**Background**

A moulder of small plastic toys wants a battery walking toy robot for children from three years. It will sell as a cheap gift in supermarkets and toy shops, so cost rules wherever safety and play value allow. The child switches it on, sets it on the floor and watches it march, with lights and a tune.

**Goals**

- Walks forward on both legs at 40 mm/s or more on a smooth hard floor, with fresh cells.
- Swings its arms as it walks. The child can also set each arm by hand, to at least 70° forward at any point of the swing.
- Lights in the head, shoulders and hands. The child can change or silence the tune.
- Runs on 4.5 V from household cells, draws 1.8 W on average, and plays for four hours on a set.

**Constraints**

- 100,000 a year.
- 210 to 265 mm tall and at most 215 mm wide over the arms; at most 450 g with cells.
- Stands facing up a 7° slope with the arms in any setting.
- Children will hold a leg while it walks. Nothing may break then, nor under 10 N forward or back at either ankle, in any position of the legs.
- Survives falls from a table, 850 mm, onto a hard floor.
- Meets EN 71-1 and IEC 62115. The cells can be reached only with a tool, no fastener comes loose, and a cell put in backwards does no harm.
- The maker's moulds open in one line, with room for one side core at most. Assembly is by hand at benches, with screwdrivers and simple nests. Motors and electrical parts are bought in, with their leads on.

---

## What the legs must do and take

The toy will weigh about 350 g, or 3.4 N. Moving a rolling foot under half that weight, with a drag of one tenth, takes 0.17 N. The hard cases come from the child: a leg held while the motor runs, 10 N at an ankle, and a fall with 0.35 × 9.81 × 0.85 = 2.9 J.

## One motor, and feet that roll one way

| Choice | Taken | Alternative | Why the alternative loses |
|---|---|---|---|
| Drive | One motor, two cranks half a turn apart | A motor for each leg | A second gearbox, and a control to keep the legs opposed |
| Step | Both feet stay down on ratchet rollers | Shift the weight and lift a foot | With 48 mm feet 67 mm apart, the weight must move 33.5 − 24 = 9.5 mm sideways at each step, which needs another mechanism |
| Reduction | Three spur stages, about 60 % efficient | Worm, about 35 % | 1.7 times the motor torque for the same push |
| Cells | Three AA | Three AAA, about 1 Ah | 1 Ah / 0.45 A = 2.2 h |

Each foot has two rollers with pawls. The foot pushed back grips, and the other rolls forward.

## From 3,400 rpm to one step cycle a second

The stages are 8:32, 9:36 and 9:33, which gives 58.7:1 and 58 rpm at the crank. A 4 mm throw, 25 mm above the hip, swings an 80 mm leg by asin(4/25) = 9.2° each way. The stroke is 2 × 80 × 0.16 = 25.6 mm, and two strokes a turn give 49 mm/s. A pawl may lose one tooth of twelve, 3.1 mm at the 12 mm tyre, and the crank pin's play in its slot another 0.25 × 80/25 = 0.8 mm, which leaves 42 mm/s.

The size 130 motor gives 0.75 N mm running, so the crank gets 0.75 × 58.7 × 0.6 = 26 N mm. Where the feet pass each other fastest they part by 4 × 80 × (1/21 + 1/29) = 26 mm per radian. That leaves 1.0 N of push against the 0.17 N needed.

## A held leg

The output gear turns on a dog's sleeve, and a spring presses it onto six face teeth with 35° ramps. At the crests the spring gives 8.8 N. With a friction angle of 11°, the ramps alone hold 8.8 × 3.9 × tan(35° + 11°) = 36 N mm, above the running torque. With the gear's drag on its sleeve and in its mesh I expect slip at 45 N mm greased and 54 dry, still to be tested.

The clutch cannot help at the ends of the swing, where the crank stands square to the leg. There 10 N at the ankle puts 10 × 80/24.7 = 32 N on the crank pin and 42 N on the hip:

- Lever, 3 × 8 mm, just below the hip hub: 10 × 76/32 = 24 MPa, against about 60 for acetal.
- Crank pin, loaded at the lever's far edge: 32 × 3.4/6.2 = 18 MPa.
- Hip pin, 4 mm steel: the foot stands outside the lever, so the load lies 15.4 mm beyond the gear case, and 42 × 15.4/6.3 = 103 MPa, against about 300 for drawn C10C.
- Crank shaft, 2.5 mm steel hexagon, between its journals: 16 × 22.9/1.6 = 229 MPa, and in its 2.3 mm grooves, even with no help from the crank, 32 × 12.6/1.2 = 336 MPa, against about 440 for thin drawn bar.

## Keeping the soles flat

With a rigid ankle, 9.2° of swing would lift one roller by 58.8 × sin 9.2° = 9.4 mm. So a link runs parallel to each lever, 8 mm behind it. The price is sensitivity to play: 0.14 mm across 8 mm leans the body by 1°. Hip bores are therefore 4.06 mm on 4 mm pins and ankle bores 2.06 on 2, toleranced −0.03/+0.045.

The cells sit 22.5 mm behind the hips and pull the centre of mass back by 69 × 22.5/350 = 4.4 mm. The heel rollers answer this: they stand 31.3 mm behind the ankle, the toe rollers 27.5 mm ahead.

## Arms that swing and can be set

A rocker on each shoulder has its pin in a second slot at the top of the leg lever, so the arm swings 12° against the leg. The arm grips the rocker's hollow axle through an O-ring, which slips when a child sets the arm. Stops allow 90° forward and 30° back from the rocker.

## Cells, circuit and leads

The cells lie crosswise in the back. Beside each plus contact, two ribs stand 0.6 mm proud. A cell's pip, at least 1 mm high, reaches the plate between them; a reversed cell's flat end does not, so the circuit stays open. The door screw is captive.

A slide switch and a 1.1 A resettable fuse feed the sound board. The motor has its own fuse, which holds 0.3 A and trips at 0.6 A. Supply, motor and speaker plugs each differ in kind; the five lamp plugs are wired alike. Leads pass through the neck and the shoulder axles, and none enters the legs.

With 68 ohm before each shoulder and hand lamp and 22 ohm before the speaker, the toy draws 0.45 A × 4.5 V = 2.0 W with everything on, above the 1.8 W allowed. So the lamps must have 180 ohm each, to take (4.5 − 2.9)/180 = 9 mA instead of 20. The 16 ohm speaker needs 47 ohm and, switched on half the time in a tone, then takes 4.5/63/2 = 36 mA instead of 59. That would leave 0.45 − 4 × 0.011 − 0.023 = 0.38 A. These resistors are not in the model yet.

## Materials and moulds

At 100,000 a year moulds pay for every plastic piece. Torso, head, arm and leg shells split front and back, so that each half draws straight. Only the sole and the arm rocker need a side core.

| Pieces | Material | Process |
|---|---|---|
| Torso, head, arm, leg and foot shells, soles, door, gear case, blue trim | ABS, walls mostly 1.2 to 1.5 mm | Injection moulding |
| Shoulder domes, hand disc | Clear ABS, cemented to ABS | Injection moulding |
| Visor, ear caps, hand lens | PC | Injection moulding |
| Toe bands | ABS | Injection moulding, chrome plating |
| Pinion, second gear, dog, cranks, levers, links, rockers, rollers | Acetal | Injection moulding |
| First gear, output gear, pawls | PA6, so that each runs on acetal | Injection moulding |
| Tyres | TPE | Injection moulding |
| Crank shaft | 11SMnPb30 hexagon bar | Sawing, turned grooves, zinc |
| Hip and ankle pins | C10C steel | Cold heading, zinc |
| Cell contacts | Brass, nickel plated | Stamping |
| Springs | Spring steel | Coiling |
| Sound board | FR4 | Machine placement |

Motor, speaker, switches, lamps, connectors, gear pins, roller axles, O-rings, clips, screws and the door nut are bought.

## Putting it together

1. Load motor, shaft, clutch and gears into the right case half, close it, and press on the second crank.
2. Drop rollers and pawls into each sole, pin lever and link, add the toe band and screw on the foot.
3. Hang the legs on the hip pins, clip the pins and close the leg shells.
4. Close each arm round its rocker, hand and lamp; close the head.
5. Fit door nut, contacts and switch in the back shell and lay it in a nest. Add mechanism, board, arms and head from above, plug the leads, press on the chest button, and close the front with five screws.
6. Cement on the hand disc, then fit cells and door.

The torso reopens with its five screws. The arms do not, because the shoulder cups are cemented over both shells.

## Check against the brief

| Target | Verdict |
|---|---|
| 40 mm/s | To be tested: 42 to 49 mm/s by calculation, before any slip on the floor. If it falls short, the ratchets need finer teeth |
| Arms swing; 70° forward by hand | Met: 90° − 12° = 78° at the worst point |
| Lights; tune changed or silenced | Met: lamps in eyes, shoulders and hands; chest button |
| 4.5 V | Met, three cells |
| 1.8 W average | Not met as drawn with everything on, 2.0 W. The new resistors would give 0.38 A × 4.5 V = 1.7 W, at some cost in light and sound. The average is to be tested |
| Four hours | To be tested; needs up to 1.8 Ah from the cells as drawn, 1.5 Ah with the new resistors |
| 100,000 a year | The processes suit it; mould cavities and bench hours are still to be worked out |
| 210 to 265 mm tall, 215 mm wide | Met, 239 and 194 mm |
| 450 g | Met, about 350 g by estimate |
| 7° slope | To be tested; about 9° expected with both arms set back, less what pivot play takes. If it tips, the heel rollers must stand farther back |
| Held leg | Not met on worn cells, where the motor may overheat, as said below; the rest to be tested, with the clutch |
| 10 N at the ankle | Met by calculation for lever, pins and shaft, stresses above. The gear case's 1.6 mm lugs, which carry the push into the torso, have yet to be calculated |
| Falls from 850 mm | To be tested; the gear case's lower lug widens from 8.4 to 22 mm at its root |
| EN 71-1, IEC 62115 | Not met while a held leg may overheat the motor; the rest to be tested |
| Tool-closed cells, captive fastener, reversed cell | Met |
| One side core at most; bench assembly | Side cores met; assembly met in part, as the benches also need cement, a hand press and a soldering iron. Question to the buyer: can the benches have these three? |
| Low cost | Not costed |

On worn cells, near 3 V, the motor stalls at about the torque at which a dry clutch slips, and at some 0.5 A its fuse may not trip. A held leg could then overheat the motor in a child's hands, so I hold back release until the sound board switches the motor off after a few seconds of clearly more current than walking takes, at a limit still to be found by test with a dry clutch and worn cells. How the board measures that current and switches the motor has to be worked out too. The model does not yet have this cut-off.

Weak spots that stay open:

- The arm stops have no overload release. If a forced arm breaks them in test, they must be thicker.
- Crank and rocker pins run acetal on acetal in the levers, and rely on grease. A wear test must show whether the levers need another plastic.
- Pivot play may lean the body by about 2°, which the slope test must include.

design.py (build123d, millimetres) builds the pieces and their assembly, and ends with product, the parts list, where each made piece names the folder of its shop programs. Its other words: bodies: what moves as one, the first standing still; joins: how the copies of a body hold; joints: a tree, each at 0 in the pose drawn; holds_by: the pair that keeps a setting, or hand, or load; stops: copies that meet at the end of a range; loops: pins that close a linkage; couples: gears, screws, belts and cables; followers: pushed along until they touch; rolls: how it runs on the floor; cables: drawn only; order: each copy with the way it comes from, and how far; show: about six seconds of the product at work; along: threaded on before the wire is fixed; yearly: how many are made in a year; spec: the ratings, loads, sizes and flows of such a product; drives: what moves each axis; tools: tool points with their payload; tolerances: datums, sizes and fits that matter, by piece. Part 1 of 3:

FILE: design.py
"""Battery walking toy robot: one motor swings both legs and both arms, and ratchet rollers in the feet turn the swing into a walk.

The robot faces -y and its left is +x. Torso, gear case and legs have their origin on the hip axis, the head on the ear axis,
the arms on the shoulder axis, and each foot on the floor under its ankle.
"""

import math
from bisect import bisect
from functools import cache
from itertools import accumulate
from operator import mul

from build123d import *


FRONT, BACK = -1, 1
LEFT, RIGHT = 1, -1
X, Y, Z = Vector(1, 0, 0), Vector(0, 1, 0), Vector(0, 0, 1)

# Mouldings
WALL, LEG_WALL = 1.3, 1.2  # the thinner one in legs and feet
DRAFT = 1.0
RIB = 1.0
RIB_DRAFT = 0.6
SHUT_OFF = 3.5  # lean of the faces on which cavity and core shut
GATE_FLAT = 0.4  # sinks the gate's vestige in the rim of a flange
ROOT, RIB_ROOT = 0.6, 0.5  # inside corners between walls, and at the foot of ribs and bosses
CEMENT = 0.12  # bond line under the trim
TRIM = 1.5
PLAY = 0.2  # between two mouldings
PEG_D = 2.4

# Screws: 2.3 mm thread-forming, in posts and wells
SCREW_D, SCREW_LENGTH, SWITCH_SCREW_LENGTH = 2.3, 8, 6
PILOT_D, CLEAR_D = 1.84, 2.6
POST_D, WELL_D, WELL_BOSS_D = 4.6, 4.9, 7.4
SPIGOT, SCREW_SEAT = 0.8, 2.6  # the post enters its well by SPIGOT, and the head bears at SCREW_SEAT

# Axes, from the hip
LEG = 80
ANKLE_Z = 22
FOOT_X = 33.5
CRANK_Z, THROW = 25, 4
LINK_Y = 8
SHOULDER_Z = 70
ROCKER = 30.5
HEAD_Z = 104

CRANK_ANGLE = 36
ARM_ANGLE = {LEFT: -27, RIGHT: 2}

# Head. Rows: z, x0, x1, y0, y1, fullness; then the depth of the dome that closes the lower and the upper end
HEAD_WALL = 1.5
HELMET = (((-22.5, -27.5, 27.5, -25, 25, 2.6), (-12, -29.7, 29.7, -26.8, 27.3, 2.55), (-5, -30.5, 30.5, -27.5, 28.5, 2.45), (30, -30.5, 30.5, -27.5, 28.5, 2.3)), 6, 30)
CREST_R, CREST_Z, CREST_HALF = 25.5, 7, 11
EAR_X, EAR_R, EAR_FLANGE_R, POD_R = 33, 9.5, 11, 17
NECK_R, NECK_FLANGE_R, NECK_KEY = 8, 11, 2
FACE_DEPTH = 0.5
# Outlines: x, z and corner radius of the left half, from the top down
FACE = ((0, 8.5, 60), (23.5, 11.5, 7), (22, -17.5, 9))
VISOR = ((0, 5.8, 60), (21.5, 8.2, 6), (19, -9, 7), (7, -14.5, 7), (0, -9.8, 1.5))
FOREHEAD = ((6.3, 28, 3), (8.6, 20.5, 1.6))
EYE_X, EYE_Z, EYE_R, EYE_LAMP_Y = 8.5, -3.3, 4.2, -19.5
FOREHEAD_PEGS = ((-3.5, 23.6), (3.5, 23.6))
HEAD_SCREWS = ((-17.5, 13, -6), (17.5, 13, -6))  # x, z, and y of the joint
SPEAKER_R, SPEAKER_Y, SPEAKER_Z = 13.5, 21.5, -1
GRILLE_D, GRILLE = 1.6, ((0, 1), (4.5, 6), (9, 12))  # radius and number of holes

# Torso
CHEST = (((10, -32, 32, -28.5, 23, 2.6), (32, -38.5, 38.5, -33, 26, 2.6), (43, -40, 40, -34, 27, 2.7), (52, -38, 38, -33, 27, 2.9), (60, -35.8, 35.8, -30.5, 26.5, 3), (69, -35, 35, -26.5, 25, 3), (81, -34.5, 34.5, -23, 22.5, 3)), 14, 7)
PELVIS = (((-16, -12.5, 12.5, -18, 17.5, (3.4, 2.8)), (-3, -17, 17, -22, 20, (3.4, 2.8)), (5, -22, 22, -23.5, 21, (3.2, 2.8)), (13, -28.5, 28.5, -24, 21, 2.8), (27, -32, 32, -24.5, 21.5, 2.8)), 8, None)
EMBLEM = ((4.6, 72, 1.5), (9.6, 65.5, 1), (29.3, 75, 1.5), (32.8, 60, 9), (29.5, 45.5, 9), (18.2, 39.5, 1.5), (9.6, 56, 1))
EMBLEM_KEYSTONE = ((3.6, 70.8, 1), (8, 64.8, 1), (6, 60, 1))
EMBLEM_PEGS, EMBLEM_UNDER = ((-22, 56), (0, 63), (22, 56)), 0.3  # pegs, and the radius of its back edge
HEXAGON, HEXAGON_HEIGHT = ((9.2, 55.4, 1.2), (17.3, 39.6, 1.2), (7.2, 25.5, 1.2)), 1.2
BREAST_EDGE, BREAST_BEAD = ((33.5, 31), (23.5, 23), (10.5, 19.5)), 2.4  # lower edge of the breastplate, and the width of its bead
CROTCH_STRIP = ((4, -2.5, 1), (3, -12, 1))
BUTTON_Z, BUTTON_R, BUTTON_SEAT_Y, BUTTON_GAP = 39, 5.3, -33.6, 0.3
BUTTON_FLANGE_R, BUTTON_FLANGE_Y, BUTTON_STEM_R = 6.6, -31.6, 2.8
KEY_BODY, KEY_HEIGHT, KEY_D, KEY_TRAVEL = (6, 6, 3.6), 13, 3.5, 0.3  # 6 x 6 tact switch behind the button
BADGE_Z, BADGE_HALF = 4.5, (10, 5)
BADGE_PEGS = ((-4.5, BADGE_Z), (4.5, BADGE_Z))
COLLAR_Z = (78, 81.2)
SHOULDER_PAD_X, SHOULDER_PAD_R, SHOULDER_PAD_DROP = (31.8, 38.1), 11, 1  # the pad's centre lies below the axle
HIP_ARCH_X, HIP_ARCH_R = (16.1, 32.5), 17.2
HIP_LAND = ((-18, 10, 0), (-18, 6.6, 0), (-10.6, -1.4, 14), (0, -3.3, 0), (12, -1.3, 10), (18, 9, 0), (18, 10, 0))  # y, z, radius: blunts the wall under each arch
TORSO_SCREWS = ((-15, 72.3, -9), (15, 72.3, -9), (-18.6, 36.5, -17.5), (18.6, 36.5, -17.5))
CROTCH_Z, LUG, LUG_HALF, LUG_ROOT_HALF = -9.2, 1.6, 4.2, 11

# Battery well for three IEC R6 (AA) cells, door and switch
PACK, PACK_Y, PACK_WALL = ((30, 76.6, 5), (30, 19.4, 5), (14.5, 19.4, 2), (14.5, 3.5, 3)), 31.6, 2.4
CELL_D, CELL_LENGTH, CELL_PITCH, CELL_Y, CELL_Z = 14.3, 50.3, 15, 22.5, 44.8
WELL_HALF, WELL_FLOOR_Y, TUB = (27.7, 22.6), 15.2, 1.3
DOOR, DOOR_LAP, DOOR_SCREW_Z, DOOR_TAB_X, DOOR_TAB = 1.4, 1, 17, 7.3, 4.6
DOOR_CUP_D, DOOR_CUP = 7, 2  # sinks the screw's head
DOOR_SCREW, DOOR_HOLE_D = (2.5, 8, 3.5, 1.8), 2.1  # M2.5 captive screw: diameter, length, length of thread, neck
DOOR_NUT, DOOR_NUT_Y = (5, 2), 24.4  # ISO 4032 M2.5: across flats, height; the face on which it bears
CONTACT, CONTACT_HALF, CONTACT_TOP_Y, TANG, TANG_BEND, TAIL = 0.5, 3.1, 27.5, 3.6, 0.4, 3.4
GUARD, GUARD_PROUD, GUARD_TOP_Y = (3.25, 4.65), 0.6, 24.6  # ribs beside each plus contact: from the cell's axis, proud of the plate, top
CELL_SPRING = (4.8, 0.45, 4, 7.4)  # outside, wire, fitted and free length
SWITCH_Z, SWITCH_Y, SWITCH_HOLES, SWITCH_TRAVEL, KNOB = 9.5, 24.6, 15, 3, 3

# Gear train, greased
SHIFT, BACKLASH = 0.45, 0.1
STAGES = ((0.5, 8, 32), (0.5, 9, 36), (0.6, 9, 33))  # module, and the teeth of pinion and wheel
CENTRES = [module * (small + large) / 2 for module, small, large in STAGES]
SECOND_Z = CRANK_Z + CENTRES[2]
FIRST_Z = SECOND_Z + CENTRES[1]
MOTOR_Z = FIRST_Z + CENTRES[0]
PINION_X, FIRST_X, SECOND_X, OUTPUT_X = (3, 4.5, 9.5), (1, 6, 8.5), (-5.5, 2, 4.5), (-4, -1)
PINION_HUB_D, GEAR_PLAY = 4.6, 0.08
GEAR_PIN_D, GEAR_PIN_LENGTH = 2, 20
SHAFT_AF, SHAFT_LENGTH = 2.5, 44
SHAFT_GROOVE, SHAFT_GROOVES_X = (2.3, 0.8), (13, 17)  # diameter and width; inner flanks
DOG_X, DOG_R, SLEEVE_D = 1.5, 5, 5
DOG_TEETH, DOG_TOOTH_R, DOG_TOOTH_HEIGHT, DOG_RAMP = 6, (3.2, 4.6), 0.7, 35
CLUTCH_SPRING = (6.4, 0.6, 6, 10.5)  # outside, wire, fitted and free length
JOURNAL_D, JOURNAL_PLAY, JOURNAL_X, CRANK_DISC_X, CRANK_PIN_D = 6.8, 0.1, (10, 15.2), (21, 23.6), 4
MOTOR_D, MOTOR_FLATS, MOTOR_LENGTH, MOTOR_NOSE, MOTOR_TAG = 20.1, 15.1, 25, (6, 1.6), (-26.3, -7.3, 3)  # size 130 can

# Gear case
CASE = ((-4.4, -4.4, 4), (12.4, -4.4, 4), (12.6, 68.3, 4), (-12.6, 68.3, 4), (-12.6, 4, 4))
CASE_X = 12
CASE_SCREWS = ((-5.8, 10), (5.8, 10))
CASE_EAR = (-15.4, 64.5)
MOUNT_Y, MOUNT_Z = 10.5, 72.2
FORK_X, FORK_Z, FORK_SLOT = 15.5, 15, 1  # holds a supply lead under each crank
NUT_STOP_GAP, NUT_STOP_PRONG = 0.7, (1.5, 2.7)  # behind the door's nut; the prongs' flanks, from the screw's axis

# Sound board and its JST sockets
BOARD, BOARD_Y, BOARD_Z = (28, 32, 1.6), -15.2, 42
BOARD_HOLE_D, BOARD_HOLE, BOARD_EAR = 2.7, (18.6, 3.6), 3.6
SOCKET_PITCH, SOCKET_ROW = 7.2, ("right shoulder", "right hand", "eyes", "speaker", "left hand", "left shoulder")
SOCKETS = {"supply": (9.2, BUTTON_Z - BOARD_Z), "motor": (-9.3, BUTTON_Z - BOARD_Z), **{name: ((k - 2.5) * SOCKET_PITCH, 12.5) for k, name in enumerate(SOCKET_ROW)}}
# Socket's size, height with its plug, and the outer pins' distance from the middle. Only the lamps, whose pins are alike, share a kind
PH_2, PH_3, XH_2, ZH_2 = ((5.9, 4.5, 6), 8, 1), ((7.9, 4.5, 6), 8, 2), ((7.4, 5.75, 7), 9.8, 1.25), ((4.5, 3.5, 4.5), 5.6, 0.75)
CONNECTORS = {**dict.fromkeys(SOCKETS, PH_2), "supply": XH_2, "motor": PH_3, "speaker": ZH_2}
LAMP_PLUGS = [name for name, kind in CONNECTORS.items() if kind == PH_2]

# Legs
THIGH = (((-46, 20.5, 42.5, -12.5, 13.5, 2.6), (-28, 18.5, 43.3, -14.5, 15, 2.6), (-12, 18, 43, -15, 15.5, 2.6), (-2, 17.5, 42, -14.5, 15, 2.7), (15.5, 17.5, 40.5, -14, 14.5, 2.7)), None, 14)
SHIN = (((-64, 12.2, 54.8, -22.3, 24.5, 2.7), (-55, 13, 53, -19.8, 22, 2.6), (-46, 14, 50.5, -17.8, 19.8, 2.5), (-30, 14.5, 49, -16.8, 18.5, 2.5)), None, 13)
GREAVE = (((-64, 18, 49, -24.3, 8, 4.5), (-55, 18.3, 47.3, -22.3, 8, 4.5), (-42, 18.8, 45.3, -20.2, 8, 4.5), (-19, 19.5, 42.3, -18.3, 8, 4)), None, 6)
SHIN_STRIP = ((38.5, -27, 2), (43, -62.5, 1), (23.5, -62.5, 1), (23, -27, 2))
THIGH_STRIP = ((34, 2, 1.5), (35, -22, 1), (27.5, -22, 1), (26.5, 2, 1.5))
ANKLE_SLOTS, ANKLE_SLOT_Z = ((20.5, 27), (37.5, 45.5)), -61
HIP_CAP, HIP_CAP_AT, HIP_CAP_TILT = (7.8, 5.3), (36.4, 8.2), 29
LEG_SCREWS = ((35.5, -14, 0), (37, -52, -8))
LEG_RIBS_Z = (-22, -55.5)
LEVER_X, LEVER_HALF, SLOT_RAIL, HUB_D, HUB_X = (24, 27), 4, 3.3, 7, (12.3, 30)
LINK_X = (27.3, 30)
PIN_D, PIN_BORE, PIN_KNURL_D, PIN_HEAD, PIN_HUB_D = 2, 2.06, 2.7, (3.8, 0.8), 4.8
PIN_LENGTH = 26  # under the head
HIP_PIN_D, HIP_BORE = 4, 4.06
PIVOT_BAND = (-0.03, 0.045)  # on the holes for hip and ankle pins, whose play lets the body lean
CLIP = (3.2, 7.3, 0.6)  # DIN 6799: groove, outside, thickness

# Feet
FOOT = (((2, -24, 24, -38, 39.6, (3.4, 2.6)), (13, -23.7, 23.7, -37.6, 39.2, (3.4, 2.6)), (20, -23, 23, -35.6, 37.4, (3.4, 2.6)), (27, -21.4, 21.4, -30, 31.5, (3, 2.6)), (33, -19.2, 19.2, -22.8, 24.8, 2.6), (38, -17.3, 17.3, -18.6, 20.9, 2.6), (42, -15.6, 15.6, -14.6, 17.8, 2.6)), None, None)
SOLE_Z = 2
BAND_TOP, BAND_END_Y, BAND_NOTCH_X, BAND_NOTCH_Y = 12.6, -10, 11, -24
FOOT_SCREW, HEEL_SCREW_Y = (17, -14), 19.3
CHEEK_X, GUIDE_TOP = (10, 11.7), 17.2
CHEEK = ((-31.5, 3, 0), (-31.2, GUIDE_TOP, 0.8), (-23.8, GUIDE_TOP, 0.8), (-22, 6.5, 2), (-7, 6.5, 2), (-3, 25, 3), (11, 25, 3), (15, 6.5, 2), (25.8, 6.5, 2), (27.6, GUIDE_TOP, 0.8), (34.8, GUIDE_TOP, 0.8), (35, 3, 0))
ROLLERS_Y, TYRE_R, TYRE_X, ROLLER_HALF, ROLLER_BORE, ROLLER_AXLE_LENGTH = (-27.5, 31.3), 6, (4.4, 9.4), 9.8, 2.17, 28
RATCHET_R, RATCHET_TEETH, RATCHET_HOOK, RATCHET_X, TYRE_SEAT_R = (3.8, 4.8), 12, 3, 2.8, 3.5
PAWL_AT, PAWL_HALF, PAWL_LIFT = (0, 9.5), 2, 16.5  # from its roller's axle; half width; degrees to its stop
TRUNNION_D = 3
PAWL_STOP = (6.3, 1.4, 10.8)  # post: ahead of the axle, thickness, top

# Arms
DRUM_X, DRUM_R = SHOULDER_PAD_X[1] + 0.05, 18
DOME_AT, DOME_TILT, DOME_R, DOME_HEIGHT, CUP_DEPTH, SPIGOT_R = (54, 0, 1.5), 27, 25.5, 16.5, 5, 13
ARM_AT, SPLAY, UPPER_ARM_R, UPPER_ARM_WALL = (52.3, 0, 0), 13, 7.5, 2.4
FOREARM = ((8.2, -31), (10.8, -36), (14.2, -45), (18, -58), (20.6, -70))  # radius, and distance along the arm
CUFF = {LEFT: ((21, -76), (20.8, -81)), RIGHT: ((21.8, -77), (21.8, -83))}
ELBOW_SEAM = (11.9, -39)
CUFF_PANEL = ((-24, -68, 0), (-15, -72, 1), (-9, -93, 0), (-24, -93, 0))  # on the right arm: outward from its axis, along it, corner radius
WRIST_Z, WRIST_R, WRIST_FLANGE_R = -90, 13.5, 15
ARM_CAP, ARM_CAP_AT, ARM_CAP_TILT = (12.5, 7), (15.8, -57), 15
DISC_R, DISC_Z, DISC_DEPTH = 28.5, -94.5, 11
LENS_HEIGHT, LENS_FACETS = 12, 14
FOREARM_SCREWS, DRUM_SCREW = ((-50, -3), (-74, -7)), (48.6, -11.8, 0)
ARM_STOPS, FINGER = (-90, 30), (3.5, 13.6)  # how far an arm turns on its rocker; half width and reach of the stop finger
ROCKER_X, AXLE_D, AXLE_PLAY, AXLE_BORE, O_RING, O_GROOVE = (28.6, 31.5), 13.2, 0.2, 7.8, (11, 1.5), 2  # the bore passes a plug
THRUST_R, AXLE_COLLAR_X = 8.4, (30.2, SHOULDER_PAD_X[0] - 0.05)
ARM_WALL_X, FLANGE_X = 41.4, (41.52, 44.4)  # inner face of the arm's wall, and the axle's flange behind it
TOWER_R, DOME_LAMP_Z = 4.2, 3  # holds the shoulder's lamp
WIRE_D = 0.8

DOME_RINGS, DOME_RIBS = (27, 44, 60, 76), 12  # degrees up the dome; number

DOME_AXIS = Vector(math.cos(math.radians(DOME_TILT)), 0, math.sin(math.radians(DOME_TILT)))
ARM_AXIS = Vector(-math.sin(math.radians(SPLAY)), 0, math.cos(math.radians(SPLAY)))


def section(z, x0, x1, y0, y1, n, mid, slope, side):
    """The level outline at height z: x0 to x1 wide at y = mid, y0 to y1 deep. n (back, front): 2 an ellipse, 6 nearly square. Both halves lean in from mid by slope, the draft."""
    x, half, edges = (x0 + x1) / 2, (x1 - x0) / 2, []
    for deep, power in zip((y1 - mid, y0 - mid), n):
        lean = min(slope * abs(deep), 0.6 * half)
        turns = [k * math.pi / 400 for k in range(401)]
        rise = [abs(math.sin(t)) ** (2 / power) if 0 < k < 400 else 0 for k, t in enumerate(turns)]
        fine = [Vector(x + (half - lean * r) * math.copysign(abs(math.cos(t)) ** (2 / power), math.cos(t)), mid + deep * r, z) for t, r in zip(turns, rise)]
        run = [0, *accumulate((b - a).length for a, b in zip(fine, fine[1:]))]
        spots = [(bisect(run, s := run[-1] * k / 12) - 1, s) for k in range(1, 12)]
        points = [fine[0], *(fine[i] + (fine[i + 1] - fine[i]) * ((s - run[i]) / (run[i + 1] - run[i])) for i, s in spots), fine[-1]]
        ways = [Vector(-lean, way * deep, 0).normalized() * (run[-1] / 12) for way in (1, -1)]
        edges.append(Edge.make_spline(points, ways, parameters=list(range(13)), scale=False))
    return Wire([edges[side < 0], Edge.make_line((x0, mid, z), (x1, mid, z))] if side else edges)


def dome(row, depth):
    """Rows that close an end over depth."""
    z, x0, x1, y0, y1, n = row
    x = (x0 + x1) / 2
    return [(z + depth * (1 - math.sqrt(1 - f * f)), x + (x0 - x) * f, x + (x1 - x) * f, y0 * f, y1 * f, n) for f in (0.12, 0.2, 0.3, 0.4, 0.5, 0.6, 0.7, 0.8, 0.87, 0.93, 0.97, 0.99, 1)]


def even(rows, count=22):
    """Rows at even steps, on curves that pass through the given ones and never overshoot them."""
    flat = [(*r[:5], *r[5]) for r in rows]
    steps = [math.hypot(b[0] - a[0], max(abs(v - u) for u, v in zip(a[1:5], b[1:5]))) for a, b in zip(flat, flat[1:])]
    rates = [[(v - u) / h for u, v in zip(a, b)] for a, b, h in zip(flat, flat[1:], steps)]
    slopes = [rates[0], *([2 * p * q / (p + q) if p * q > 0 else 0 for p, q in zip(a, b)] for a, b in zip(rates, rates[1:])), rates[-1]]
    out = []
    for i in range(count):
        s, k = i * sum(steps) / (count - 1), 0
        while k < len(steps) - 1 and s > steps[k]:
            s, k = s - steps[k], k + 1
        t, h = s / steps[k], steps[k]
        r = [(1 + 2 * t) * (1 - t) ** 2 * a + t * (1 - t) ** 2 * h * p + t * t * (3 - 2 * t) * b + t * t * (t - 1) * h * q for a, b, p, q in zip(flat[k], flat[k + 1], slopes[k], slopes[k + 1])]
        out.append((*r[:5], (r[5], r[6])))
    return out


@cache
def body(shape, wall=0.0, side=0, draft=1.5):
    """A smooth upright solid through the rows of shape. wall: the surface that far inside the skin (outside, if negative), which runs past an open end.
    side: FRONT or BACK gives that half; an inner half reaches 1 past the parting."""
    rows, start, end = shape
    rows = [(*r[:5], r[5] if isinstance(r[5], tuple) else (r[5], r[5])) for r in rows]
    beside = lambda rows: [(rows[max(k - 1, 0)], rows[min(k + 1, len(rows) - 1)]) for k in range(len(rows))]
    rows = [(r[0], *(r[i] + wall * math.hypot(1, (b[i] - a[i]) / (b[0] - a[0])) * (1 if i % 2 else -1) for i in range(1, 5)), r[5]) for r, (a, b) in zip(rows, beside(rows))]
    for way, depth in ((1, start), (-1, end)):
        first, second, *rest = rows[::way]
        if depth:
            first = dome((first[0] + way * wall, *first[1:]), way * (depth - wall))
        else:
            past = abs(wall / 2 / (second[0] - first[0]))
            first = [(*(u + (u - v) * past for u, v in zip(first[:5], second[:5])), first[5])]
        rows = [*first, second, *rest][::way]
    rows = even(rows)
    steep = [min(math.hypot(1, max(abs(b[1] - a[1]), abs(b[2] - a[2])) / (b[0] - a[0])), 4) for a, b in beside(rows)]
    return Solid.make_loft([section(*r, -side * (wall > 0), math.tan(math.radians(draft)) * s, side) for r, s in zip(rows, steep)])


def turned(axis, *runs, at=(0, 0, 0), side=0):
    """A solid of revolution about an axis in the plane y = 0, from points (radius, height); a list of points is a smooth curve. side gives one half."""
    axis = Vector(axis)
    plane = Plane(at, x_dir=Y.cross(axis), z_dir=axis)
    runs = [[plane.from_local_coords((r, 0, h)) for r, h in (run if isinstance(run, list) else [run])] for run in runs]
    edges = [Edge.make_spline(run) for run in runs if len(run) > 1] + [Edge.make_line(a[-1], b[0]) for a, b in zip(runs, runs[1:] + runs[:1])]
    return Solid.revolve(Face(Wire(edges)), 180 if side else 360, Axis(at, axis * (side or 1)))


def oval(r, h, start=0, stop=90, base=0):
    """Points (radius, height) on an ellipse, from its equator at base toward its pole."""
    turns = [math.radians(start + (stop - start) * k / 8) for k in range(9)]
    return [(round(r * math.cos(t), 6), base + h * math.sin(t)) for t in turns]


def rod(at, way, d, length, draft=0.0):
    """A round rod; with draft it widens along its way."""
    plane = Plane(at, z_dir=way)
    return Solid.make_cone(d / 2, d / 2 + length * math.tan(math.radians(draft)), length, plane) if draft else Solid.make_cylinder(d / 2, length, plane)


def block(x, y, z):
    """A box between the limits x, y and z."""
    x, y, z = sorted(x), sorted(y), sorted(z)
    return Solid.make_box(x[1] - x[0], y[1] - y[0], z[1] - z[0], Plane((x[0], y[0], z[0])))


def both(half):
    """The whole outline from its left half."""
    return (*half, *((-x, z, r) for x, z, r in half[::-1] if x))


def corners(u, v, r=0):
    """The outline of a rectangle between the limits u and v."""
    return ((u[0], v[0], r), (u[1], v[0], r), (u[1], v[1], r), (u[0], v[1], r))


def outline(points, grow=0.0):
    """A face from corners (u, v, radius), with its sides moved outward by grow."""
    spots = [Vector(u, v) for u, v, _ in points]
    turn = math.copysign(1, sum(a.cross(b).Z for a, b in zip(spots, spots[1:] + spots[:1])))
    arcs = []
    for before, spot, after, (_, _, r) in zip(spots[-1:] + spots, spots, spots[1:] + spots[:1], points):
        a, b = (spot - before).normalized(), (after - spot).normalized()
        spot = spot + (a + b).cross(Z) * (turn * grow / (1 + a.dot(b)))
        r = max(r + grow * turn * math.copysign(1, a.cross(b).Z), 0.3) if r else 0
        half = math.radians(a.get_angle(b)) / 2
        reach = r * math.tan(half)
        arcs.append([spot - a * reach, spot + (b - a).normalized() * (r / math.cos(half) - r), spot + b * reach] if r else [spot])
    edges = [Edge.make_three_point_arc(*arc) for arc in arcs if len(arc) > 1] + [Edge.make_line(a[-1], b[0]) for a, b in zip(arcs, arcs[1:] + arcs[:1])]
    face = Face(Wire(edges))
    return face if face.normal_at().Z > 0 else -face


def slab(points, axis, start, stop, draft=0.0, grow=0.0):
    """An outline drawn along "x" (y, z), "y" (x, z) or "z" (x, y) from start to stop; with draft it narrows toward stop."""
    plane, sign = {"x": (Plane.YZ, 1), "y": (Plane.XZ, -1), "z": (Plane.XY, 1)}[axis]
    first = plane.offset(sign * start) * outline(points, grow)
    if not draft:
        return Solid.extrude(first, plane.z_dir * (sign * (stop - start)))
    last = plane.offset(sign * stop) * outline(points, grow - abs(stop - start) * math.tan(math.radians(draft)))
    return Solid.make_loft([first.outer_wire(), last.outer_wire()], ruled=True)


def between(x0, x1, draft=RIB_DRAFT):
    """All that lies between two faces across x, which lean together on both sides of the parting y = 0."""
    reach = min(40, 18 * (x1 - x0) / draft)
    lean = reach * math.tan(math.radians(draft))
    return slab(((x0, 0, 0), (x0 + lean, -reach, 0), (x1 - lean, -reach, 0), (x1, 0, 0), (x1 - lean, reach, 0), (x0 + lean, reach, 0)), "z", -100, 100)


def near(value, level, within=0.01):
    return abs(value - level) < within


def inside_corners(part, where=lambda p: True):
    """The edges at which two faces meet in a sharp hollow, if where holds for their middle."""
    normals, sharp = {}, []
    for face in part.faces():
        for edge in face.edges():
            if edge.length > 0.01 and where(edge @ 0.5):
                normals.setdefault(edge, []).append(face.normal_at(edge @ 0.5))
    for edge, (a, *b) in normals.items():
        if b and a.cross(b[0]).dot(edge % 0.5) < 0 and a.get_angle(b[0]) > 25:
            sharp.append(edge)
    return sharp


def pilot(at, way, depth):
    """The cored hole for a screw, with a lead-in."""
    r = PILOT_D / 2
    return Plane(at, z_dir=way) * turned(Z, (0, 0), (r + 0.25, 0), (r, 0.25), (r - depth * math.tan(math.radians(RIB_DRAFT)), depth), (0, depth))


def post(x, z, y=0.0, spigot=SPIGOT):
    """A screw post of a front shell, cored to its root."""
    return rod((x, y + spigot, z), -Y, POST_D, 45, RIB_DRAFT) - pilot((x, y + spigot, z), -Y, 16)


def well_boss(x, z, y=0.0):
    """The boss round a screw well of a back shell."""
    return rod((x, y, z), Y, WELL_BOSS_D, 55, RIB_DRAFT)


def well(x, z, y=0.0, spigot=SPIGOT):
    """What is cut from that boss: the well for head and driver, the hole, and the socket for the post."""
    cuts = [rod((x, y + SCREW_SEAT, z), Y, WELL_D, 55, RIB_DRAFT), rod((x, y - 1, z), Y, CLEAR_D, 5)]
    return cuts + ([rod((x, y + spigot, z), -Y, POST_D + PLAY, spigot, 8)] if spigot else [])


def gate_flat(r):
    """What is cut from a flange of radius r about z, where it is gated."""
    return block((r - GATE_FLAT, r + 1), (-r, r), (-5, 5))


def onlay(skin, shape, pegs, height=TRIM, edge=0.9, under=0.0):
    """A plate of trim inside the prism shape, which lies on skin(0) and is located by pegs. under rounds its back edge, which would run out thin on a steep skin."""
    with BuildPart() as trim:
        add(skin(-height - CEMENT) & shape)
        fillet(max(trim.faces(), key=lambda f: -f.normal_at().Y * f.area).edges(), edge) if edge else None
        add(skin(-CEMENT), mode=Mode.SUBTRACT)
        fillet(max(trim.faces(), key=lambda f: f.normal_at().Y * f.area).edges(), under) if under else None
        for x, z in pegs:
            y = min(p.Y for p, _ in skin(-CEMENT).find_intersection_points(Axis((x, -60, z), Y)))
            add(rod((x, y - height / 2, z), Y, PEG_D, height / 2 + 3.2))
    return trim.part


def peg_holes(pegs):
    return [rod((x, -12, z), -Y, PEG_D + PLAY, 30) for x, z in pegs]


# Head


def crest(wall=0.0, side=0):
    """The ridge over the helmet."""
    r, half = CREST_R - wall, CREST_HALF - wall
    return turned(X, (0, -half - 0.6), [(r - 7, -half), (r - 2.6, -half + 0.9), (r - 0.9, -half + 2.8), (r - 0.2, -half / 2.5), (r, 0), (r - 0.2, half / 2.5), (r - 0.9, half - 2.8), (r - 2.6, half - 0.9), (r - 7, half)], (0, half + 0.6), at=(0, 0, CREST_Z), side=side)


def ear_pods(side):
    flank = [(EAR_FLANGE_R + 0.8, EAR_X), (POD_R - 2.6, EAR_X - 2), (POD_R - 0.6, EAR_X - 5.5), (POD_R + 0.6, EAR_X - 13)]
    return turned(X, (0, -EAR_X - 0.4), [(r, -x) for r, x in flank], flank[::-1], (0, EAR_X + 0.4), side=side)


def ear_rooms():
    """The hollow of both pods, each with a groove for its cap's flange."""
    half = [(POD_R - 2.4, 12), (POD_R - 2.4, EAR_X - 7), (POD_R - 3.6, EAR_X - 4.4), (EAR_R + 0.1, EAR_X - 4.2), (EAR_R + 0.1, EAR_X - 3), (EAR_FLANGE_R + 0.2, EAR_X - 2.9), (EAR_FLANGE_R + 0.2, EAR_X - 1.6), (EAR_R + 0.1, EAR_X - 1.5), (EAR_R + 0.1, EAR_X + 6)]
    return [turned(X * hand, (0, 12), *half, (0, EAR_X + 6)) for hand in (LEFT, RIGHT)]


def neck_bore():
    return turned(Z, (0, -32), (NECK_R - WALL, -32), (NECK_R - WALL, -17), (0, -17))


def head_shell(side):
    """What both halves of the head have: helmet, crest, ear pods and a neck whose flange lies under the torso's collar."""
    under = COLLAR_Z[0] - HEAD_Z - 0.1
    with BuildPart() as shell:
        add(body(HELMET, 0, side))
        add(crest(0, side))
        add(ear_pods(side))
        add(turned(Z, (0, under - 1.8), (NECK_FLANGE_R, under - 1.4), (NECK_FLANGE_R, under - 0.05), (NECK_R, under + 0.05), (NECK_R, -19), (0, -19), side=side))
        for room in (body(HELMET, HEAD_WALL, side), crest(HEAD_WALL), *ear_rooms(), neck_bore()):
            add(room, mode=Mode.SUBTRACT)
    return shell.part


def visor_prism(grow):
    return slab(both(VISOR), "y", -12, -34, RIB_DRAFT, grow + 0.15)


@cache
def make_head_front():
    with BuildPart() as head:
        add(head_shell(FRONT))
        add(slab(both(FACE), "y", -8, -34, -4) - body(HELMET, FACE_DEPTH, FRONT), mode=Mode.SUBTRACT)
        add(visor_prism(PLAY), mode=Mode.SUBTRACT)
        add([post(*place) & body(HELMET, HEAD_WALL - 0.5, FRONT) for place in HEAD_SCREWS])
        add(peg_holes(FOREHEAD_PEGS), mode=Mode.SUBTRACT)
    return head.part


@cache
def make_head_back():
    inside = body(HELMET, HEAD_WALL - 0.5)
    with BuildPart() as head:
        add(head_shell(BACK))
        add([well_boss(*place) & inside for place in HEAD_SCREWS])
        fillet(head.edges(Select.NEW), RIB_ROOT)
        # Seat and grille for the speaker
        add((rod((0, SPEAKER_Y - 1.5, SPEAKER_Z), Y, 2 * SPEAKER_R + 2.7, 12, DRAFT) - rod((0, SPEAKER_Y - 1.5, SPEAKER_Z), Y, 2 * SPEAKER_R - 1.6, 12, -DRAFT)) & inside)
        fillet(head.edges(Select.NEW), RIB_ROOT)
        add(rod((0, SPEAKER_Y, SPEAKER_Z), -Y, 2 * SPEAKER_R + 0.3, 2, 2), mode=Mode.SUBTRACT)
        with BuildSketch(Plane.XZ.offset(-SPEAKER_Y)):
            for radius, count in GRILLE:
                with Locations((0, SPEAKER_Z)), PolarLocations(radius, count):
                    Circle(GRILLE_D / 2)
        extrude(amount=-10, mode=Mode.SUBTRACT)
        add([cut for place in HEAD_SCREWS for cut in well(*place)], mode=Mode.SUBTRACT)
        # Key that keeps the head from turning
        add(block((-NECK_KEY / 2, NECK_KEY / 2), (NECK_R - 1, NECK_R + 2), (COLLAR_Z[0] - HEAD_Z - 1, -21.5)))
    return head.part


@cache
def make_visor():
    """A tinted window, put in from inside up to its flange, with a ring and a lamp socket at each eye."""
    face = body(HELMET, -0.3, FRONT)
    eyes = [(hand * EYE_X, -20, EYE_Z) for hand in (LEFT, RIGHT)]
    with BuildPart() as visor:
        add(face & visor_prism(0))
        add(body(HELMET, HEAD_WALL + CEMENT, FRONT) & visor_prism(1.5))
        add(body(HELMET, HEAD_WALL + 1.3, FRONT), mode=Mode.SUBTRACT)
        add(body(HELMET, 1.3, FRONT) & visor_prism(-1.4), mode=Mode.SUBTRACT)
        for x, y, z in eyes:
            add(((rod((x, y, z), -Y, 2 * EYE_R, 10) - rod((x, y, z), -Y, 2 * EYE_R - 2, 10)) & body(HELMET, -0.8, FRONT)) - body(HELMET, FACE_DEPTH, FRONT))
            add((rod((x, EYE_LAMP_Y, z), -Y, 5.2, 10, DRAFT) - rod((x, EYE_LAMP_Y, z), -Y, 3.2, 10, -RIB_DRAFT)) & body(HELMET, FACE_DEPTH, FRONT))
    return visor.part


@cache
def make_ear_cap():
    with BuildPart() as cap:
        add(turned(Z, (EAR_R - 1.3, -2.85), (EAR_FLANGE_R, -2.85), (EAR_FLANGE_R, -1.65), (EAR_R, -1.65), oval(EAR_R - 0.03, 2.6, base=0.3), oval(EAR_R - 1.35, 1.7, 90, 0, base=-0.2)))
        add(gate_flat(EAR_FLANGE_R), mode=Mode.SUBTRACT)
    return cap.part


@cache
def make_forehead_badge():
    return onlay(crest, slab(both(FOREHEAD), "y", -8, -30, DRAFT, 0.2), FOREHEAD_PEGS, edge=0.6)


# Torso


def chest_skin(wall):
    return body(CHEST, wall, FRONT)


def pelvis_skin(wall):
    return body(PELVIS, wall, FRONT)


def torso_inside(side, wall=WALL / 2):
    """The torso out to the middle of its wall, which ribs and posts run into."""
    return body(CHEST, wall, side) + body(PELVIS, wall, side)


def torso_notches():
    """Half-round openings in the seam: neck, shoulders, the arches over the thighs, and the slot for the hip pins."""
    neck = turned(Z, (0, COLLAR_Z[0] - 3), (NECK_FLANGE_R + 0.4, COLLAR_Z[0] - 3), (NECK_FLANGE_R + 0.4, COLLAR_Z[0] - 0.05), (NECK_R + 0.1, COLLAR_Z[0] + 0.05), (NECK_R + 0.1, 90), (0, 90))
    r, (inner, outer) = (AXLE_D + AXLE_PLAY) / 2, SHOULDER_PAD_X
    bearing = turned(X, (0, inner - 4), (r + 0.3, inner - 4), (r + 0.3, inner), (r, inner + 0.3), (r, outer - 0.3), (r + 0.3, outer), (r + 0.3, 48), (0, 48))
    collar = rod((inner - 4, 0, 0), X, 2 * THRUST_R + 0.6, 5) & between(AXLE_COLLAR_X[0] - 0.4, inner)
    shoulders = [Pos(0, 0, SHOULDER_Z) * Rot(0, 0, turn) * (bearing + collar) for turn in (0, 180)]
    arch = rod((0, 0, 0), X, 2 * HIP_ARCH_R, 40) & (between(*HIP_ARCH_X, SHUT_OFF) + slab(HIP_LAND, "x", HIP_ARCH_X[0] - 2, HIP_ARCH_X[0] + 2))
    arches = [arch, arch.mirror(Plane.YZ)]
    pins = slab(((-4, -4.2, 3.9), (LINK_Y + 2.6, -2.9, 2.4), (LINK_Y + 2.6, 2.9, 2.4), (-4, 4.2, 3.9)), "x", -20, 20)
    return [neck, *shoulders, *arches, pins]


def crotch_ribs(side):
    """A T of ribs that spreads the gear case's load from its lower lug into the pelvis"""
    level = corners((-20, 20), (CROTCH_Z - RIB / 2 - 0.2, CROTCH_Z + RIB / 2 + 0.2))
    upright = corners((-RIB / 2, RIB / 2), (-20, CROTCH_Z))
    return [slab(rib, "y", side * (LUG / 2 + 0.3), side * 25, -RIB_DRAFT) & body(PELVIS, WALL / 2, side) for rib in (level, upright)]


def torso_shell(side):
    """Chest and pelvis, with the collar and the shoulder bearings."""
    (inner, outer), r, pad_z = SHOULDER_PAD_X, SHOULDER_PAD_R, SHOULDER_Z - SHOULDER_PAD_DROP
    with BuildPart() as shell:
        add(body(PELVIS, 0, side))
        if side == BACK:
            add(slab(both(PACK), "y", PACK_Y, 1, -DRAFT))
            fillet(inside_corners(shell.part), ROOT)
            fillet(shell.faces().filter_by(Axis.Y).sort_by(Axis.Y)[-1].edges(), 0.8)
        add(body(CHEST, 0, side))
        fillet(inside_corners(shell.part, lambda p: p.Y > 9 and p.Z > CELL_Z), ROOT) if side == BACK else None
        add(turned(Z, (0, COLLAR_Z[0]), (NECK_FLANGE_R + 3, COLLAR_Z[0]), (NECK_FLANGE_R + 2, COLLAR_Z[1] - 0.2), (0, COLLAR_Z[1] + 0.2), side=side))
        add([turned(X * hand, (0, inner - 7), (r - 2.5, inner - 7), (r, inner - 3), (r, outer - 0.6), (r - 0.9, outer + 0.3), (0, outer + 0.3), at=(0, 0, pad_z), side=side) & between(-outer, outer) for hand in (LEFT, RIGHT)])
        bearings = [slab(corners((hand * (inner - 2), hand * 42), (SHOULDER_Z - THRUST_R, 84)), "y", -side * 2, side * 30, -RIB_DRAFT) - between(-inner, inner) for hand in (LEFT, RIGHT)]
        add(body(CHEST, WALL, side) - bearings - turned(Z, (0, COLLAR_Z[0]), (40, COLLAR_Z[0] - 1.2), (40, 90), (0, 90)).intersect(slab(corners((-13, 13), (70, 90)), "y", -side * 2, side * 30, -DRAFT)), mode=Mode.SUBTRACT)
        add(body(PELVIS, WALL, side), mode=Mode.SUBTRACT)
    return shell.part


def breast_bead():
    """The outline of the bead along the lower edge of the breastplate."""
    lower = both([(x, z, 3) for x, z in BREAST_EDGE[1:]])
    (x, z), high = BREAST_EDGE[0], BREAST_BEAD
    return ((x, z + high, 0), (x, z, 0), *lower, (-x, z, 0), (-x, z + high, 0), *((u, v + high, r) for u, v, r in lower[::-1]))


def button_hole():
    r = BUTTON_R + BUTTON_GAP
    return Plane((0, BUTTON_SEAT_Y, BUTTON_Z), z_dir=-Y) * turned(Z, (0, -4), (r + 0.3, -4), (r + 0.3, -1.8), (r, -1.5), (r + 0.05, 0), (r + 2, 4), (0, 4))


@cache
def make_torso_front():
    inside = torso_inside(FRONT)
    with BuildPart() as torso:
        add(torso_shell(FRONT))
        add((chest_skin(-HEXAGON_HEIGHT) & slab(both(HEXAGON), "y", -20, -40, 2, 0.4)) - chest_skin(WALL / 2))
        add((chest_skin(-0.6) & slab(breast_bead(), "y", -12, -40, 1, 0.2)) - chest_skin(WALL / 2))
        add((pelvis_skin(-0.7) & slab(both(CROTCH_STRIP), "y", -8, -30, 2, 0.3)) - pelvis_skin(WALL / 2))
        add([post(x, z, y) & inside for x, z, y in TORSO_SCREWS])
        add(post(0, CROTCH_Z, -LUG / 2, 0) & inside)
        add([rib - rod((0, 0, CROTCH_Z), -Y, POST_D - 1, 30) for rib in crotch_ribs(FRONT)])
        add(rod((0, BUTTON_FLANGE_Y - PLAY, BUTTON_Z), -Y, 2 * BUTTON_FLANGE_R + 0.8, 3, DRAFT) & chest_skin(WALL / 4))
        add(button_hole(), mode=Mode.SUBTRACT)
        add(peg_holes(EMBLEM_PEGS + BADGE_PEGS), mode=Mode.SUBTRACT)
        for notch in torso_notches():
            add(notch, mode=Mode.SUBTRACT)
    return torso.part


def well_outline():
    return corners((-WELL_HALF[0], WELL_HALF[0]), (CELL_Z - WELL_HALF[1], CELL_Z + WELL_HALF[1]), 1)


def door_outline():
    x, low, high = WELL_HALF[0] + DOOR_LAP, CELL_Z - WELL_HALF[1] - DOOR_LAP, CELL_Z + WELL_HALF[1] + DOOR_LAP
    return both(((x, high, 2), (x, low, 2), (5.2, low, 1), (4.2, DOOR_SCREW_Z - 3.9, 3.3)))


def tab_notches():
    top = CELL_Z + WELL_HALF[1]
    return [block((x - DOOR_TAB / 2 - 0.15, x + DOOR_TAB / 2 + 0.15), (PACK_Y - PACK_WALL - 1.6, PACK_Y + 1), (top - 1, top + TUB + 0.5)) for x in (-DOOR_TAB_X, DOOR_TAB_X)]


def pack_rooms():
    """The hollows of the battery pack above and below the well."""
    top, foot = (WELL_HALF[0] + TUB, *PACK[0][1:]), PACK[-1]
    return [slab(both(half), "y", PACK_Y - PACK_WALL, 10, -DRAFT, -WALL) for half in ((top, (top[0], CELL_Z, 2)), ((foot[0], CELL_Z, 2), foot))]


def board_posts():
    return [(hand * BOARD_HOLE[0], BOARD_Y, BOARD_Z + BOARD_HOLE[1]) for hand in (LEFT, RIGHT)]


# Tangs of the contact plates: which end of the well, and how many cells above the middle one
BRIDGES, TERMINALS = ((RIGHT, 0.5), (LEFT, -0.5)), ((LEFT, 1), (RIGHT, -1))
CONTACT_X = CELL_LENGTH / 2 + CELL_SPRING[2] / 2
CELLS = ((1, LEFT), (0, RIGHT), (-1, LEFT))  # row, and the end where plus is


def well_room():
    """The battery well. Its floor is rounded into the walls, but for the seats on which the contact plates stand."""
    room = slab(well_outline(), "y", WELL_FLOOR_Y, PACK_Y + 1, -RIB_DRAFT)
    plates = [(*place, CELL_PITCH / 2) for place in BRIDGES] + [(*place, 0) for place in TERMINALS]
    seats = [block((hand * 20, hand * 30), (0, WELL_FLOOR_Y + 2), [CELL_Z + row * CELL_PITCH + way * (half + sum(GUARD) / 2) for way in (-1, 1)]) for hand, row, half in plates]
    return room.fillet(ROOT, room.faces().sort_by(Axis.Y)[0].edges()) + [room & seat for seat in seats]


def guards():
    """Two ribs at each plus contact. A cell's pip, 1 high at least, reaches the plate between them; its flat end stops on them"""
    face, back, ribs = CONTACT_X - GUARD_PROUD, WELL_HALF[0] + 0.6, []
    for row, plus in CELLS:
        side = slab([(plus * x, y, 0) for x, y in ((face - 0.08, WELL_FLOOR_Y - 0.5), (face, GUARD_TOP_Y - 0.6), (face + 0.6, GUARD_TOP_Y), (back, GUARD_TOP_Y), (back, WELL_FLOOR_Y - 0.5))], "z", 0, 90)
        ribs += [side & slab(corners((-40, 40), [CELL_Z + row * CELL_PITCH + way * z for z in GUARD]), "y", WELL_FLOOR_Y - 1, GUARD_TOP_Y + 1, RIB_DRAFT) for way in (-1, 1)]
    return ribs


def nut_prism(af, y0, y1):
    r = af / math.sqrt(3)
    return slab(tuple((r * math.cos(k * math.pi / 3), DOOR_SCREW_Z + r * math.sin(k * math.pi / 3), 0) for k in range(6)), "y", y0, y1)


def nut_pocket():
    """The door's nut is pressed in from inside, so that the screw draws it onto its seat; the gear case shuts it in."""
    (af, high), mouth = DOOR_NUT, DOOR_NUT_Y - DOOR_NUT[1] - 0.4
    return nut_prism(af - 0.06, mouth - 1, DOOR_NUT_Y) + rod((0, mouth + 0.4, DOOR_SCREW_Z), -Y, af + 0.2, 0.5, 45)


@cache
def make_torso_back():
    """The back, with the battery well, the switch, and the posts of gear case and board"""
    inside, door_y, cup_y = torso_inside(BACK), PACK_Y - DOOR, PACK_Y - DOOR - DOOR_CUP
    with BuildPart() as torso:
        add(torso_shell(BACK))
        for room in pack_rooms():
            add(room, mode=Mode.SUBTRACT)
        add(slab(well_outline(), "y", WELL_FLOOR_Y - TUB, door_y, -RIB_DRAFT, TUB))
        fillet(inside_corners(torso.part, lambda p: near(p.Y, PACK_Y - PACK_WALL)), RIB_ROOT)
        fillet(inside_corners(torso.part, lambda p: near(abs(p.X), WELL_HALF[0] + TUB, 0.3) and near(p.Z, CELL_Z, 10)), 0.4)
        for x, z, y in TORSO_SCREWS:
            add(well_boss(x, z, y) & block((-40, 40), (-20, door_y if z > SHOULDER_Z else WELL_FLOOR_Y), (0, 90)))
        add(well_boss(0, CROTCH_Z, LUG / 2) & inside)
        add(crotch_ribs(BACK))
        fillet(inside_corners(torso.part, lambda p: p.Y > 2 and CROTCH_Z - 1.5 < p.Z < 0), 0.4)
        fillet(inside_corners(torso.part, lambda p: p.Y > 2 and p.Z < 0 and abs(p.X) < RIB), 0.3)
        add(slab(corners((-2.1, 2.1), (MOUNT_Z - 4.2, MOUNT_Z + 3.4), 1), "y", MOUNT_Y, door_y, -RIB_DRAFT))
        add(rod((0, DOOR_NUT_Y - DOOR_NUT[1] - 0.4, DOOR_SCREW_Z), Y, DOOR_NUT[0] + 3.3, door_y - DOOR_NUT_Y + DOOR_NUT[1], DRAFT))
        add(rod((0, cup_y - 1.2, DOOR_SCREW_Z), Y, DOOR_CUP_D + 2.6, DOOR_CUP + 1.2))
        add([rod(at, Y, POST_D, WELL_FLOOR_Y - TUB / 2 - BOARD_Y, RIB_DRAFT) - pilot(at, Y, 8) for at in board_posts()])
        add([rod((x, SWITCH_Y, SWITCH_Z), Y, POST_D, door_y - SWITCH_Y, DRAFT) for x in (-SWITCH_HOLES / 2, SWITCH_HOLES / 2)])
        fillet(inside_corners(torso.part, lambda p: near(p.Y, WELL_FLOOR_Y - TUB) and near(p.Z, CELL_Z, CELL_PITCH) and abs(p.X) < BOARD_HOLE[0] + 5), ROOT)
        add(well_room(), mode=Mode.SUBTRACT)
        add(slab(door_outline(), "y", door_y, PACK_Y + 1, -DRAFT, 0.1), mode=Mode.SUBTRACT)
        add([*tab_notches(), rod((0, cup_y, DOOR_SCREW_Z), Y, DOOR_CUP_D + 0.3, 4, DRAFT)], mode=Mode.SUBTRACT)
        # Ribs that cradle the cells
        for z in (CELL_Z - CELL_PITCH / 2, CELL_Z + CELL_PITCH / 2):
            add(slab(corners((-12, 12), (z - RIB / 2, z + RIB / 2)), "y", WELL_FLOOR_Y + 4.4, WELL_FLOOR_Y - 0.5, -6))
        fillet(inside_corners(torso.part, lambda p: near(p.Y, WELL_FLOOR_Y) and abs(p.X) < 15), RIB_ROOT)
        add(guards())
        for hand, row in BRIDGES + TERMINALS:
            z = CELL_Z + row * CELL_PITCH
            add(block((hand * (CONTACT_X - 0.15), hand * (CONTACT_X + CONTACT + 0.03)), (WELL_FLOOR_Y - TUB - 1, WELL_FLOOR_Y + 1), (z - TANG / 2 - 0.1, z + TANG / 2 + 0.1)), mode=Mode.SUBTRACT)
        add([cut for x, z, y in TORSO_SCREWS for cut in well(x, z, y)] + well(0, CROTCH_Z, 0, 0), mode=Mode.SUBTRACT)
        add([pilot((0, MOUNT_Y, MOUNT_Z), Y, 10), nut_pocket(), rod((0, DOOR_NUT_Y, DOOR_SCREW_Z), Y, DOOR_SCREW[0] + 0.4, 5, 2)], mode=Mode.SUBTRACT)
        add([pilot((x, SWITCH_Y, SWITCH_Z), Y, SWITCH_SCREW_LENGTH) for x in (-SWITCH_HOLES / 2, SWITCH_HOLES / 2)], mode=Mode.SUBTRACT)
        add(slab(corners((-(KNOB + SWITCH_TRAVEL) / 2, (KNOB + SWITCH_TRAVEL) / 2), (SWITCH_Z - KNOB / 2, SWITCH_Z + KNOB / 2), 0.3), "y", SWITCH_Y + 1, PACK_Y + 1, grow=0.4), mode=Mode.SUBTRACT)
        for notch in torso_notches():
            add(notch, mode=Mode.SUBTRACT)
        add(key_slot(), mode=Mode.SUBTRACT)
    return torso.part


def key_slot():
    return block((-NECK_KEY / 2 - 0.1, NECK_KEY / 2 + 0.1), (0, NECK_R + 2.2), (COLLAR_Z[0] - 2, 90))


@cache
def make_emblem():
    with BuildPart() as emblem:
        add(onlay(chest_skin, slab(both(EMBLEM), "y", -8, -40, DRAFT, 0.3), EMBLEM_PEGS, edge=0.8, under=EMBLEM_UNDER))
        add((chest_skin(-TRIM - 0.8) & slab(both(EMBLEM_KEYSTONE), "y", -20, -40, 2, 0.3)) - chest_skin(-TRIM / 2))
    return emblem.part


@cache
def make_pelvis_badge():
    with BuildPart() as shape:
        with BuildSketch(Plane.XZ.offset(12)), Locations((0, BADGE_Z)):
            Ellipse(*BADGE_HALF)
        extrude(amount=20)
    return onlay(pelvis_skin, shape.part, BADGE_PEGS, 1.9, 1.5)

@cache
def make_button():
    """A cap on the tact switch's plunger. Its flange lies behind the chest's wall, so that it cannot be pulled out."""
    flange, seat, r = BUTTON_SEAT_Y - BUTTON_FLANGE_Y, BUTTON_SEAT_Y - (BOARD_Y - BOARD[2] - KEY_HEIGHT), KEY_D / 2 - 0.03
    with BuildPart() as button:
        add(turned(Z, (0, 1.7), (r - 0.7, 1.7), (r - 0.6, seat), (r, seat), (r, seat - 2.7), (r + 0.3, seat - 3), (BUTTON_STEM_R, seat - 3), (BUTTON_STEM_R + 0.1, 1), (BUTTON_R - 1.3, 0.7), (BUTTON_R - 1.2, flange - 1.1),
                   (BUTTON_FLANGE_R, flange - 1.1), (BUTTON_FLANGE_R, flange), (BUTTON_R, flange), oval(BUTTON_R - 0.04, 2.4, base=1)))
    return button.part


@cache
def make_door():
    """Two tabs hook under the rim at the top, and a screw holds the foot. The screw is run once through a hole smaller than its thread, and then hangs there by its neck"""
    top, hook = CELL_Z + WELL_HALF[1], PACK_Y - PACK_WALL - 0.1
    with BuildPart() as door:
        add(slab(door_outline(), "y", PACK_Y - DOOR, PACK_Y, DRAFT, -0.05))
        for x in (-DOOR_TAB_X, DOOR_TAB_X):
            add(slab(((PACK_Y, top + 0.3, 0), (PACK_Y, top + TUB + 0.35, 0), (hook, top + TUB + 0.4, 0), (hook, top + TUB + 2.2, 0), (hook - 1.2, top + TUB + 2.2, 0), (hook - 1.2, top + 0.4, 0)), "x", x - DOOR_TAB / 2, x + DOOR_TAB / 2))
        # Ribs that keep the cells down
        add([slab(corners((x - RIB / 2, x + RIB / 2), (CELL_Z - 20, CELL_Z + 20)), "y", CELL_Y + CELL_D / 2 + 0.25, PACK_Y - 0.5) for x in (-14, 14)])
        add(rod((0, PACK_Y - DOOR - DOOR_CUP, DOOR_SCREW_Z), Y, DOOR_CUP_D, DOOR_CUP + 0.5, DRAFT))
        add([rod((0, PACK_Y, DOOR_SCREW_Z), -Y, DOOR_HOLE_D, 5), rod((0, PACK_Y - DOOR_CUP, DOOR_SCREW_Z), Y, WELL_D, DOOR_CUP)], mode=Mode.SUBTRACT)
    return door.part


BEND_V = 0.35 - TUB  # where a tang starts to bend round the floor of the well
BEND = math.pi / 2 * (TANG_BEND + CONTACT / 2)
SOLDER_EYE_D, SOLDER_EYE_AT = 1.2, TAIL - 1.7  # the solder eye, along the bent tail


def contact_outline(bridge, tip=BEND_V - BEND - TAIL, r=0.5):
    """A contact plate in the flat: u along the row of cells, v up from the floor of the well. A bridge has a pad for each cell, and straddles the rib between them."""
    middle, top, arch = bridge * CELL_PITCH / 2, CONTACT_TOP_Y - WELL_FLOOR_Y, GUARD_TOP_Y - WELL_FLOOR_Y + 0.4
    notch = ((middle - CONTACT_HALF, 0, 0.5), (middle - CONTACT_HALF, arch, 0.5), (TANG / 2, arch, 0.5)) if bridge else ((TANG / 2, 0, 0.25),)
    return both(((middle + CONTACT_HALF, top, 1.5), (middle + CONTACT_HALF, 0, 0.5), *notch, (TANG / 2, tip, r)))


def contact_blank(bridge):
    with BuildPart() as blank:
        extrude(outline(contact_outline(bridge)), CONTACT)
        if not bridge:
            with Locations((0, BEND_V - BEND - SOLDER_EYE_AT, CONTACT)):
                Hole(SOLDER_EYE_D / 2)
    return blank.part


def contact(bridge):
    """The plate as fitted: its tang passes the floor of the well and is bent over behind it"""
    with BuildPart() as plate:
        extrude(outline(contact_outline(bridge, BEND_V, 0)), CONTACT)
        revolve(plate.faces().sort_by(Axis.Y)[0], Axis((0, BEND_V, -TANG_BEND), X), 90)
        extrude(plate.faces().sort_by(Axis.Z)[0], TAIL)
        fillet(plate.edges().filter_by(Axis.Y).group_by(Axis.Z)[0], 0.5)
        if not bridge:
            add(rod((0, BEND_V, -TANG_BEND - SOLDER_EYE_AT), -Y, SOLDER_EYE_D, 2), mode=Mode.SUBTRACT)
    return plate.part


@cache
def make_bridge_contact():
    return contact(True)


@cache
def make_end_contact():
    return contact(False)


def coil(sizes):
    outside, wire, fitted, _ = sizes
    with BuildPart() as spring:
        with BuildSketch():
            Circle(outside / 2)
            Circle(outside / 2 - wire, mode=Mode.SUBTRACT)
        extrude(amount=fitted)
    return spring.part


@cache
def make_cell_spring():
    return coil(CELL_SPRING)


# Gear case and gear train


def gear_outline(module, teeth):
    """Involute teeth. A pinion is shifted out and has a gap at the bottom; a wheel is shifted in, takes the backlash and has a tooth at the top."""
    pinion, pressure = teeth < 17, math.radians(20)
    shift, pitch = SHIFT if pinion else -SHIFT, module * teeth / 2
    base, root, tip = pitch * math.cos(pressure), pitch + module * (shift - 1.25), pitch + module * (shift + (0.9 if pinion else 1))
    involute = lambda angle: math.tan(angle) - angle
    thick = module * (math.pi / 2 + 2 * shift * math.tan(pressure)) - (0 if pinion else BACKLASH)
    half = lambda r: thick / (2 * pitch) + involute(pressure) - involute(math.acos(min(base / r, 1)))
    at = lambda r, angle: Vector(-r * math.sin(angle), r * math.cos(angle))
    foot, step, edges = max(root, base), 2 * math.pi / teeth, []
    for k in range(teeth):
        mid = k * step + pinion * (math.pi + step / 2)
        for way in (-1, 1):
            edges.append(Edge.make_three_point_arc(*(at(r, mid + way * half(r)) for r in (foot, (foot + tip) / 2, tip))))
            if foot > root:
                edges.append(Edge.make_line(at(root, mid + way * half(foot)), at(foot, mid + way * half(foot))))
        edges.append(Edge.make_line(at(tip, mid - half(tip)), at(tip, mid + half(tip))))
        edges.append(Edge.make_line(at(root, mid + half(foot)), at(root, mid + step - half(foot))))
    return Face(Wire(edges))


def teeth(stage, x0, x1, wheel=False):
    """The pinion or the wheel of a stage."""
    module, small, large = STAGES[stage]
    return Solid.extrude(Plane.YZ.offset(x0) * gear_outline(module, large if wheel else small), X * (x1 - x0))


def bore(d, x0, x1, y=0.0, z=0.0, lead=0.3):
    """A hole along x with a lead-in at both ends. A long one is cored from both ends, and is d only in its middle."""
    r = d / 2
    wide = r + (x1 - x0) / 2 * math.tan(math.radians(RIB_DRAFT)) * (x1 - x0 > 10)
    return Pos(0, y, z) * turned(X, (0, x0), (wide + lead, x0), (wide, x0 + lead), (r, (x0 + x1) / 2), (wide, x1 - lead), (wide + lead, x1), (0, x1))


def hexagon(af, x0, x1):
    r = af / math.sqrt(3)
    return slab(tuple((r * math.cos(k * math.pi / 3), r * math.sin(k * math.pi / 3), 0) for k in range(6)), "x", x0, x1)


def dog_teeth(shrink=0.0):
    """Face teeth with flat ramps, over which the output gear rides back when a leg is held."""
    root, tip, (inner, outer) = OUTPUT_X[1] + 0.3 + shrink, OUTPUT_X[1] - DOG_TOOTH_HEIGHT + shrink, DOG_TOOTH_R
    half = 0.2 + (root - tip) / math.tan(math.radians(DOG_RAMP))
    tooth = slab(((root, -half, 0), (tip, -0.2, 0), (tip, 0.2, 0), (root, half, 0)), "z", inner + 5 * shrink, outer - 5 * shrink)
    return [Rot(360 * k / DOG_TEETH, 0, 0) * tooth for k in range(DOG_TEETH)]


@cache
def make_pinion():
    """Its plain hub takes the gate, and keeps the teeth from splitting on the shaft."""
    with BuildPart() as pinion:
        add(teeth(0, *PINION_X[1:]))
        add(rod((PINION_X[0], 0, 0), X, PINION_HUB_D, PINION_X[1] - PINION_X[0]))
        add(bore(1.92, PINION_X[0], PINION_X[2], lead=0.15), mode=Mode.SUBTRACT)
    return pinion.part


def compound_gear(stage, x):
    """The wheel of one stage with the pinion of the next."""
    with BuildPart() as gear:
        add(teeth(stage + 1, x[0], x[1]))
        add(teeth(stage, x[1], x[2], wheel=True))
        add(bore(GEAR_PIN_D + GEAR_PLAY, x[0], x[2], lead=0.15), mode=Mode.SUBTRACT)
    return gear.part


@cache
def make_first_gear():
    return compound_gear(0, FIRST_X)


@cache
def make_second_gear():
    return compound_gear(1, SECOND_X)
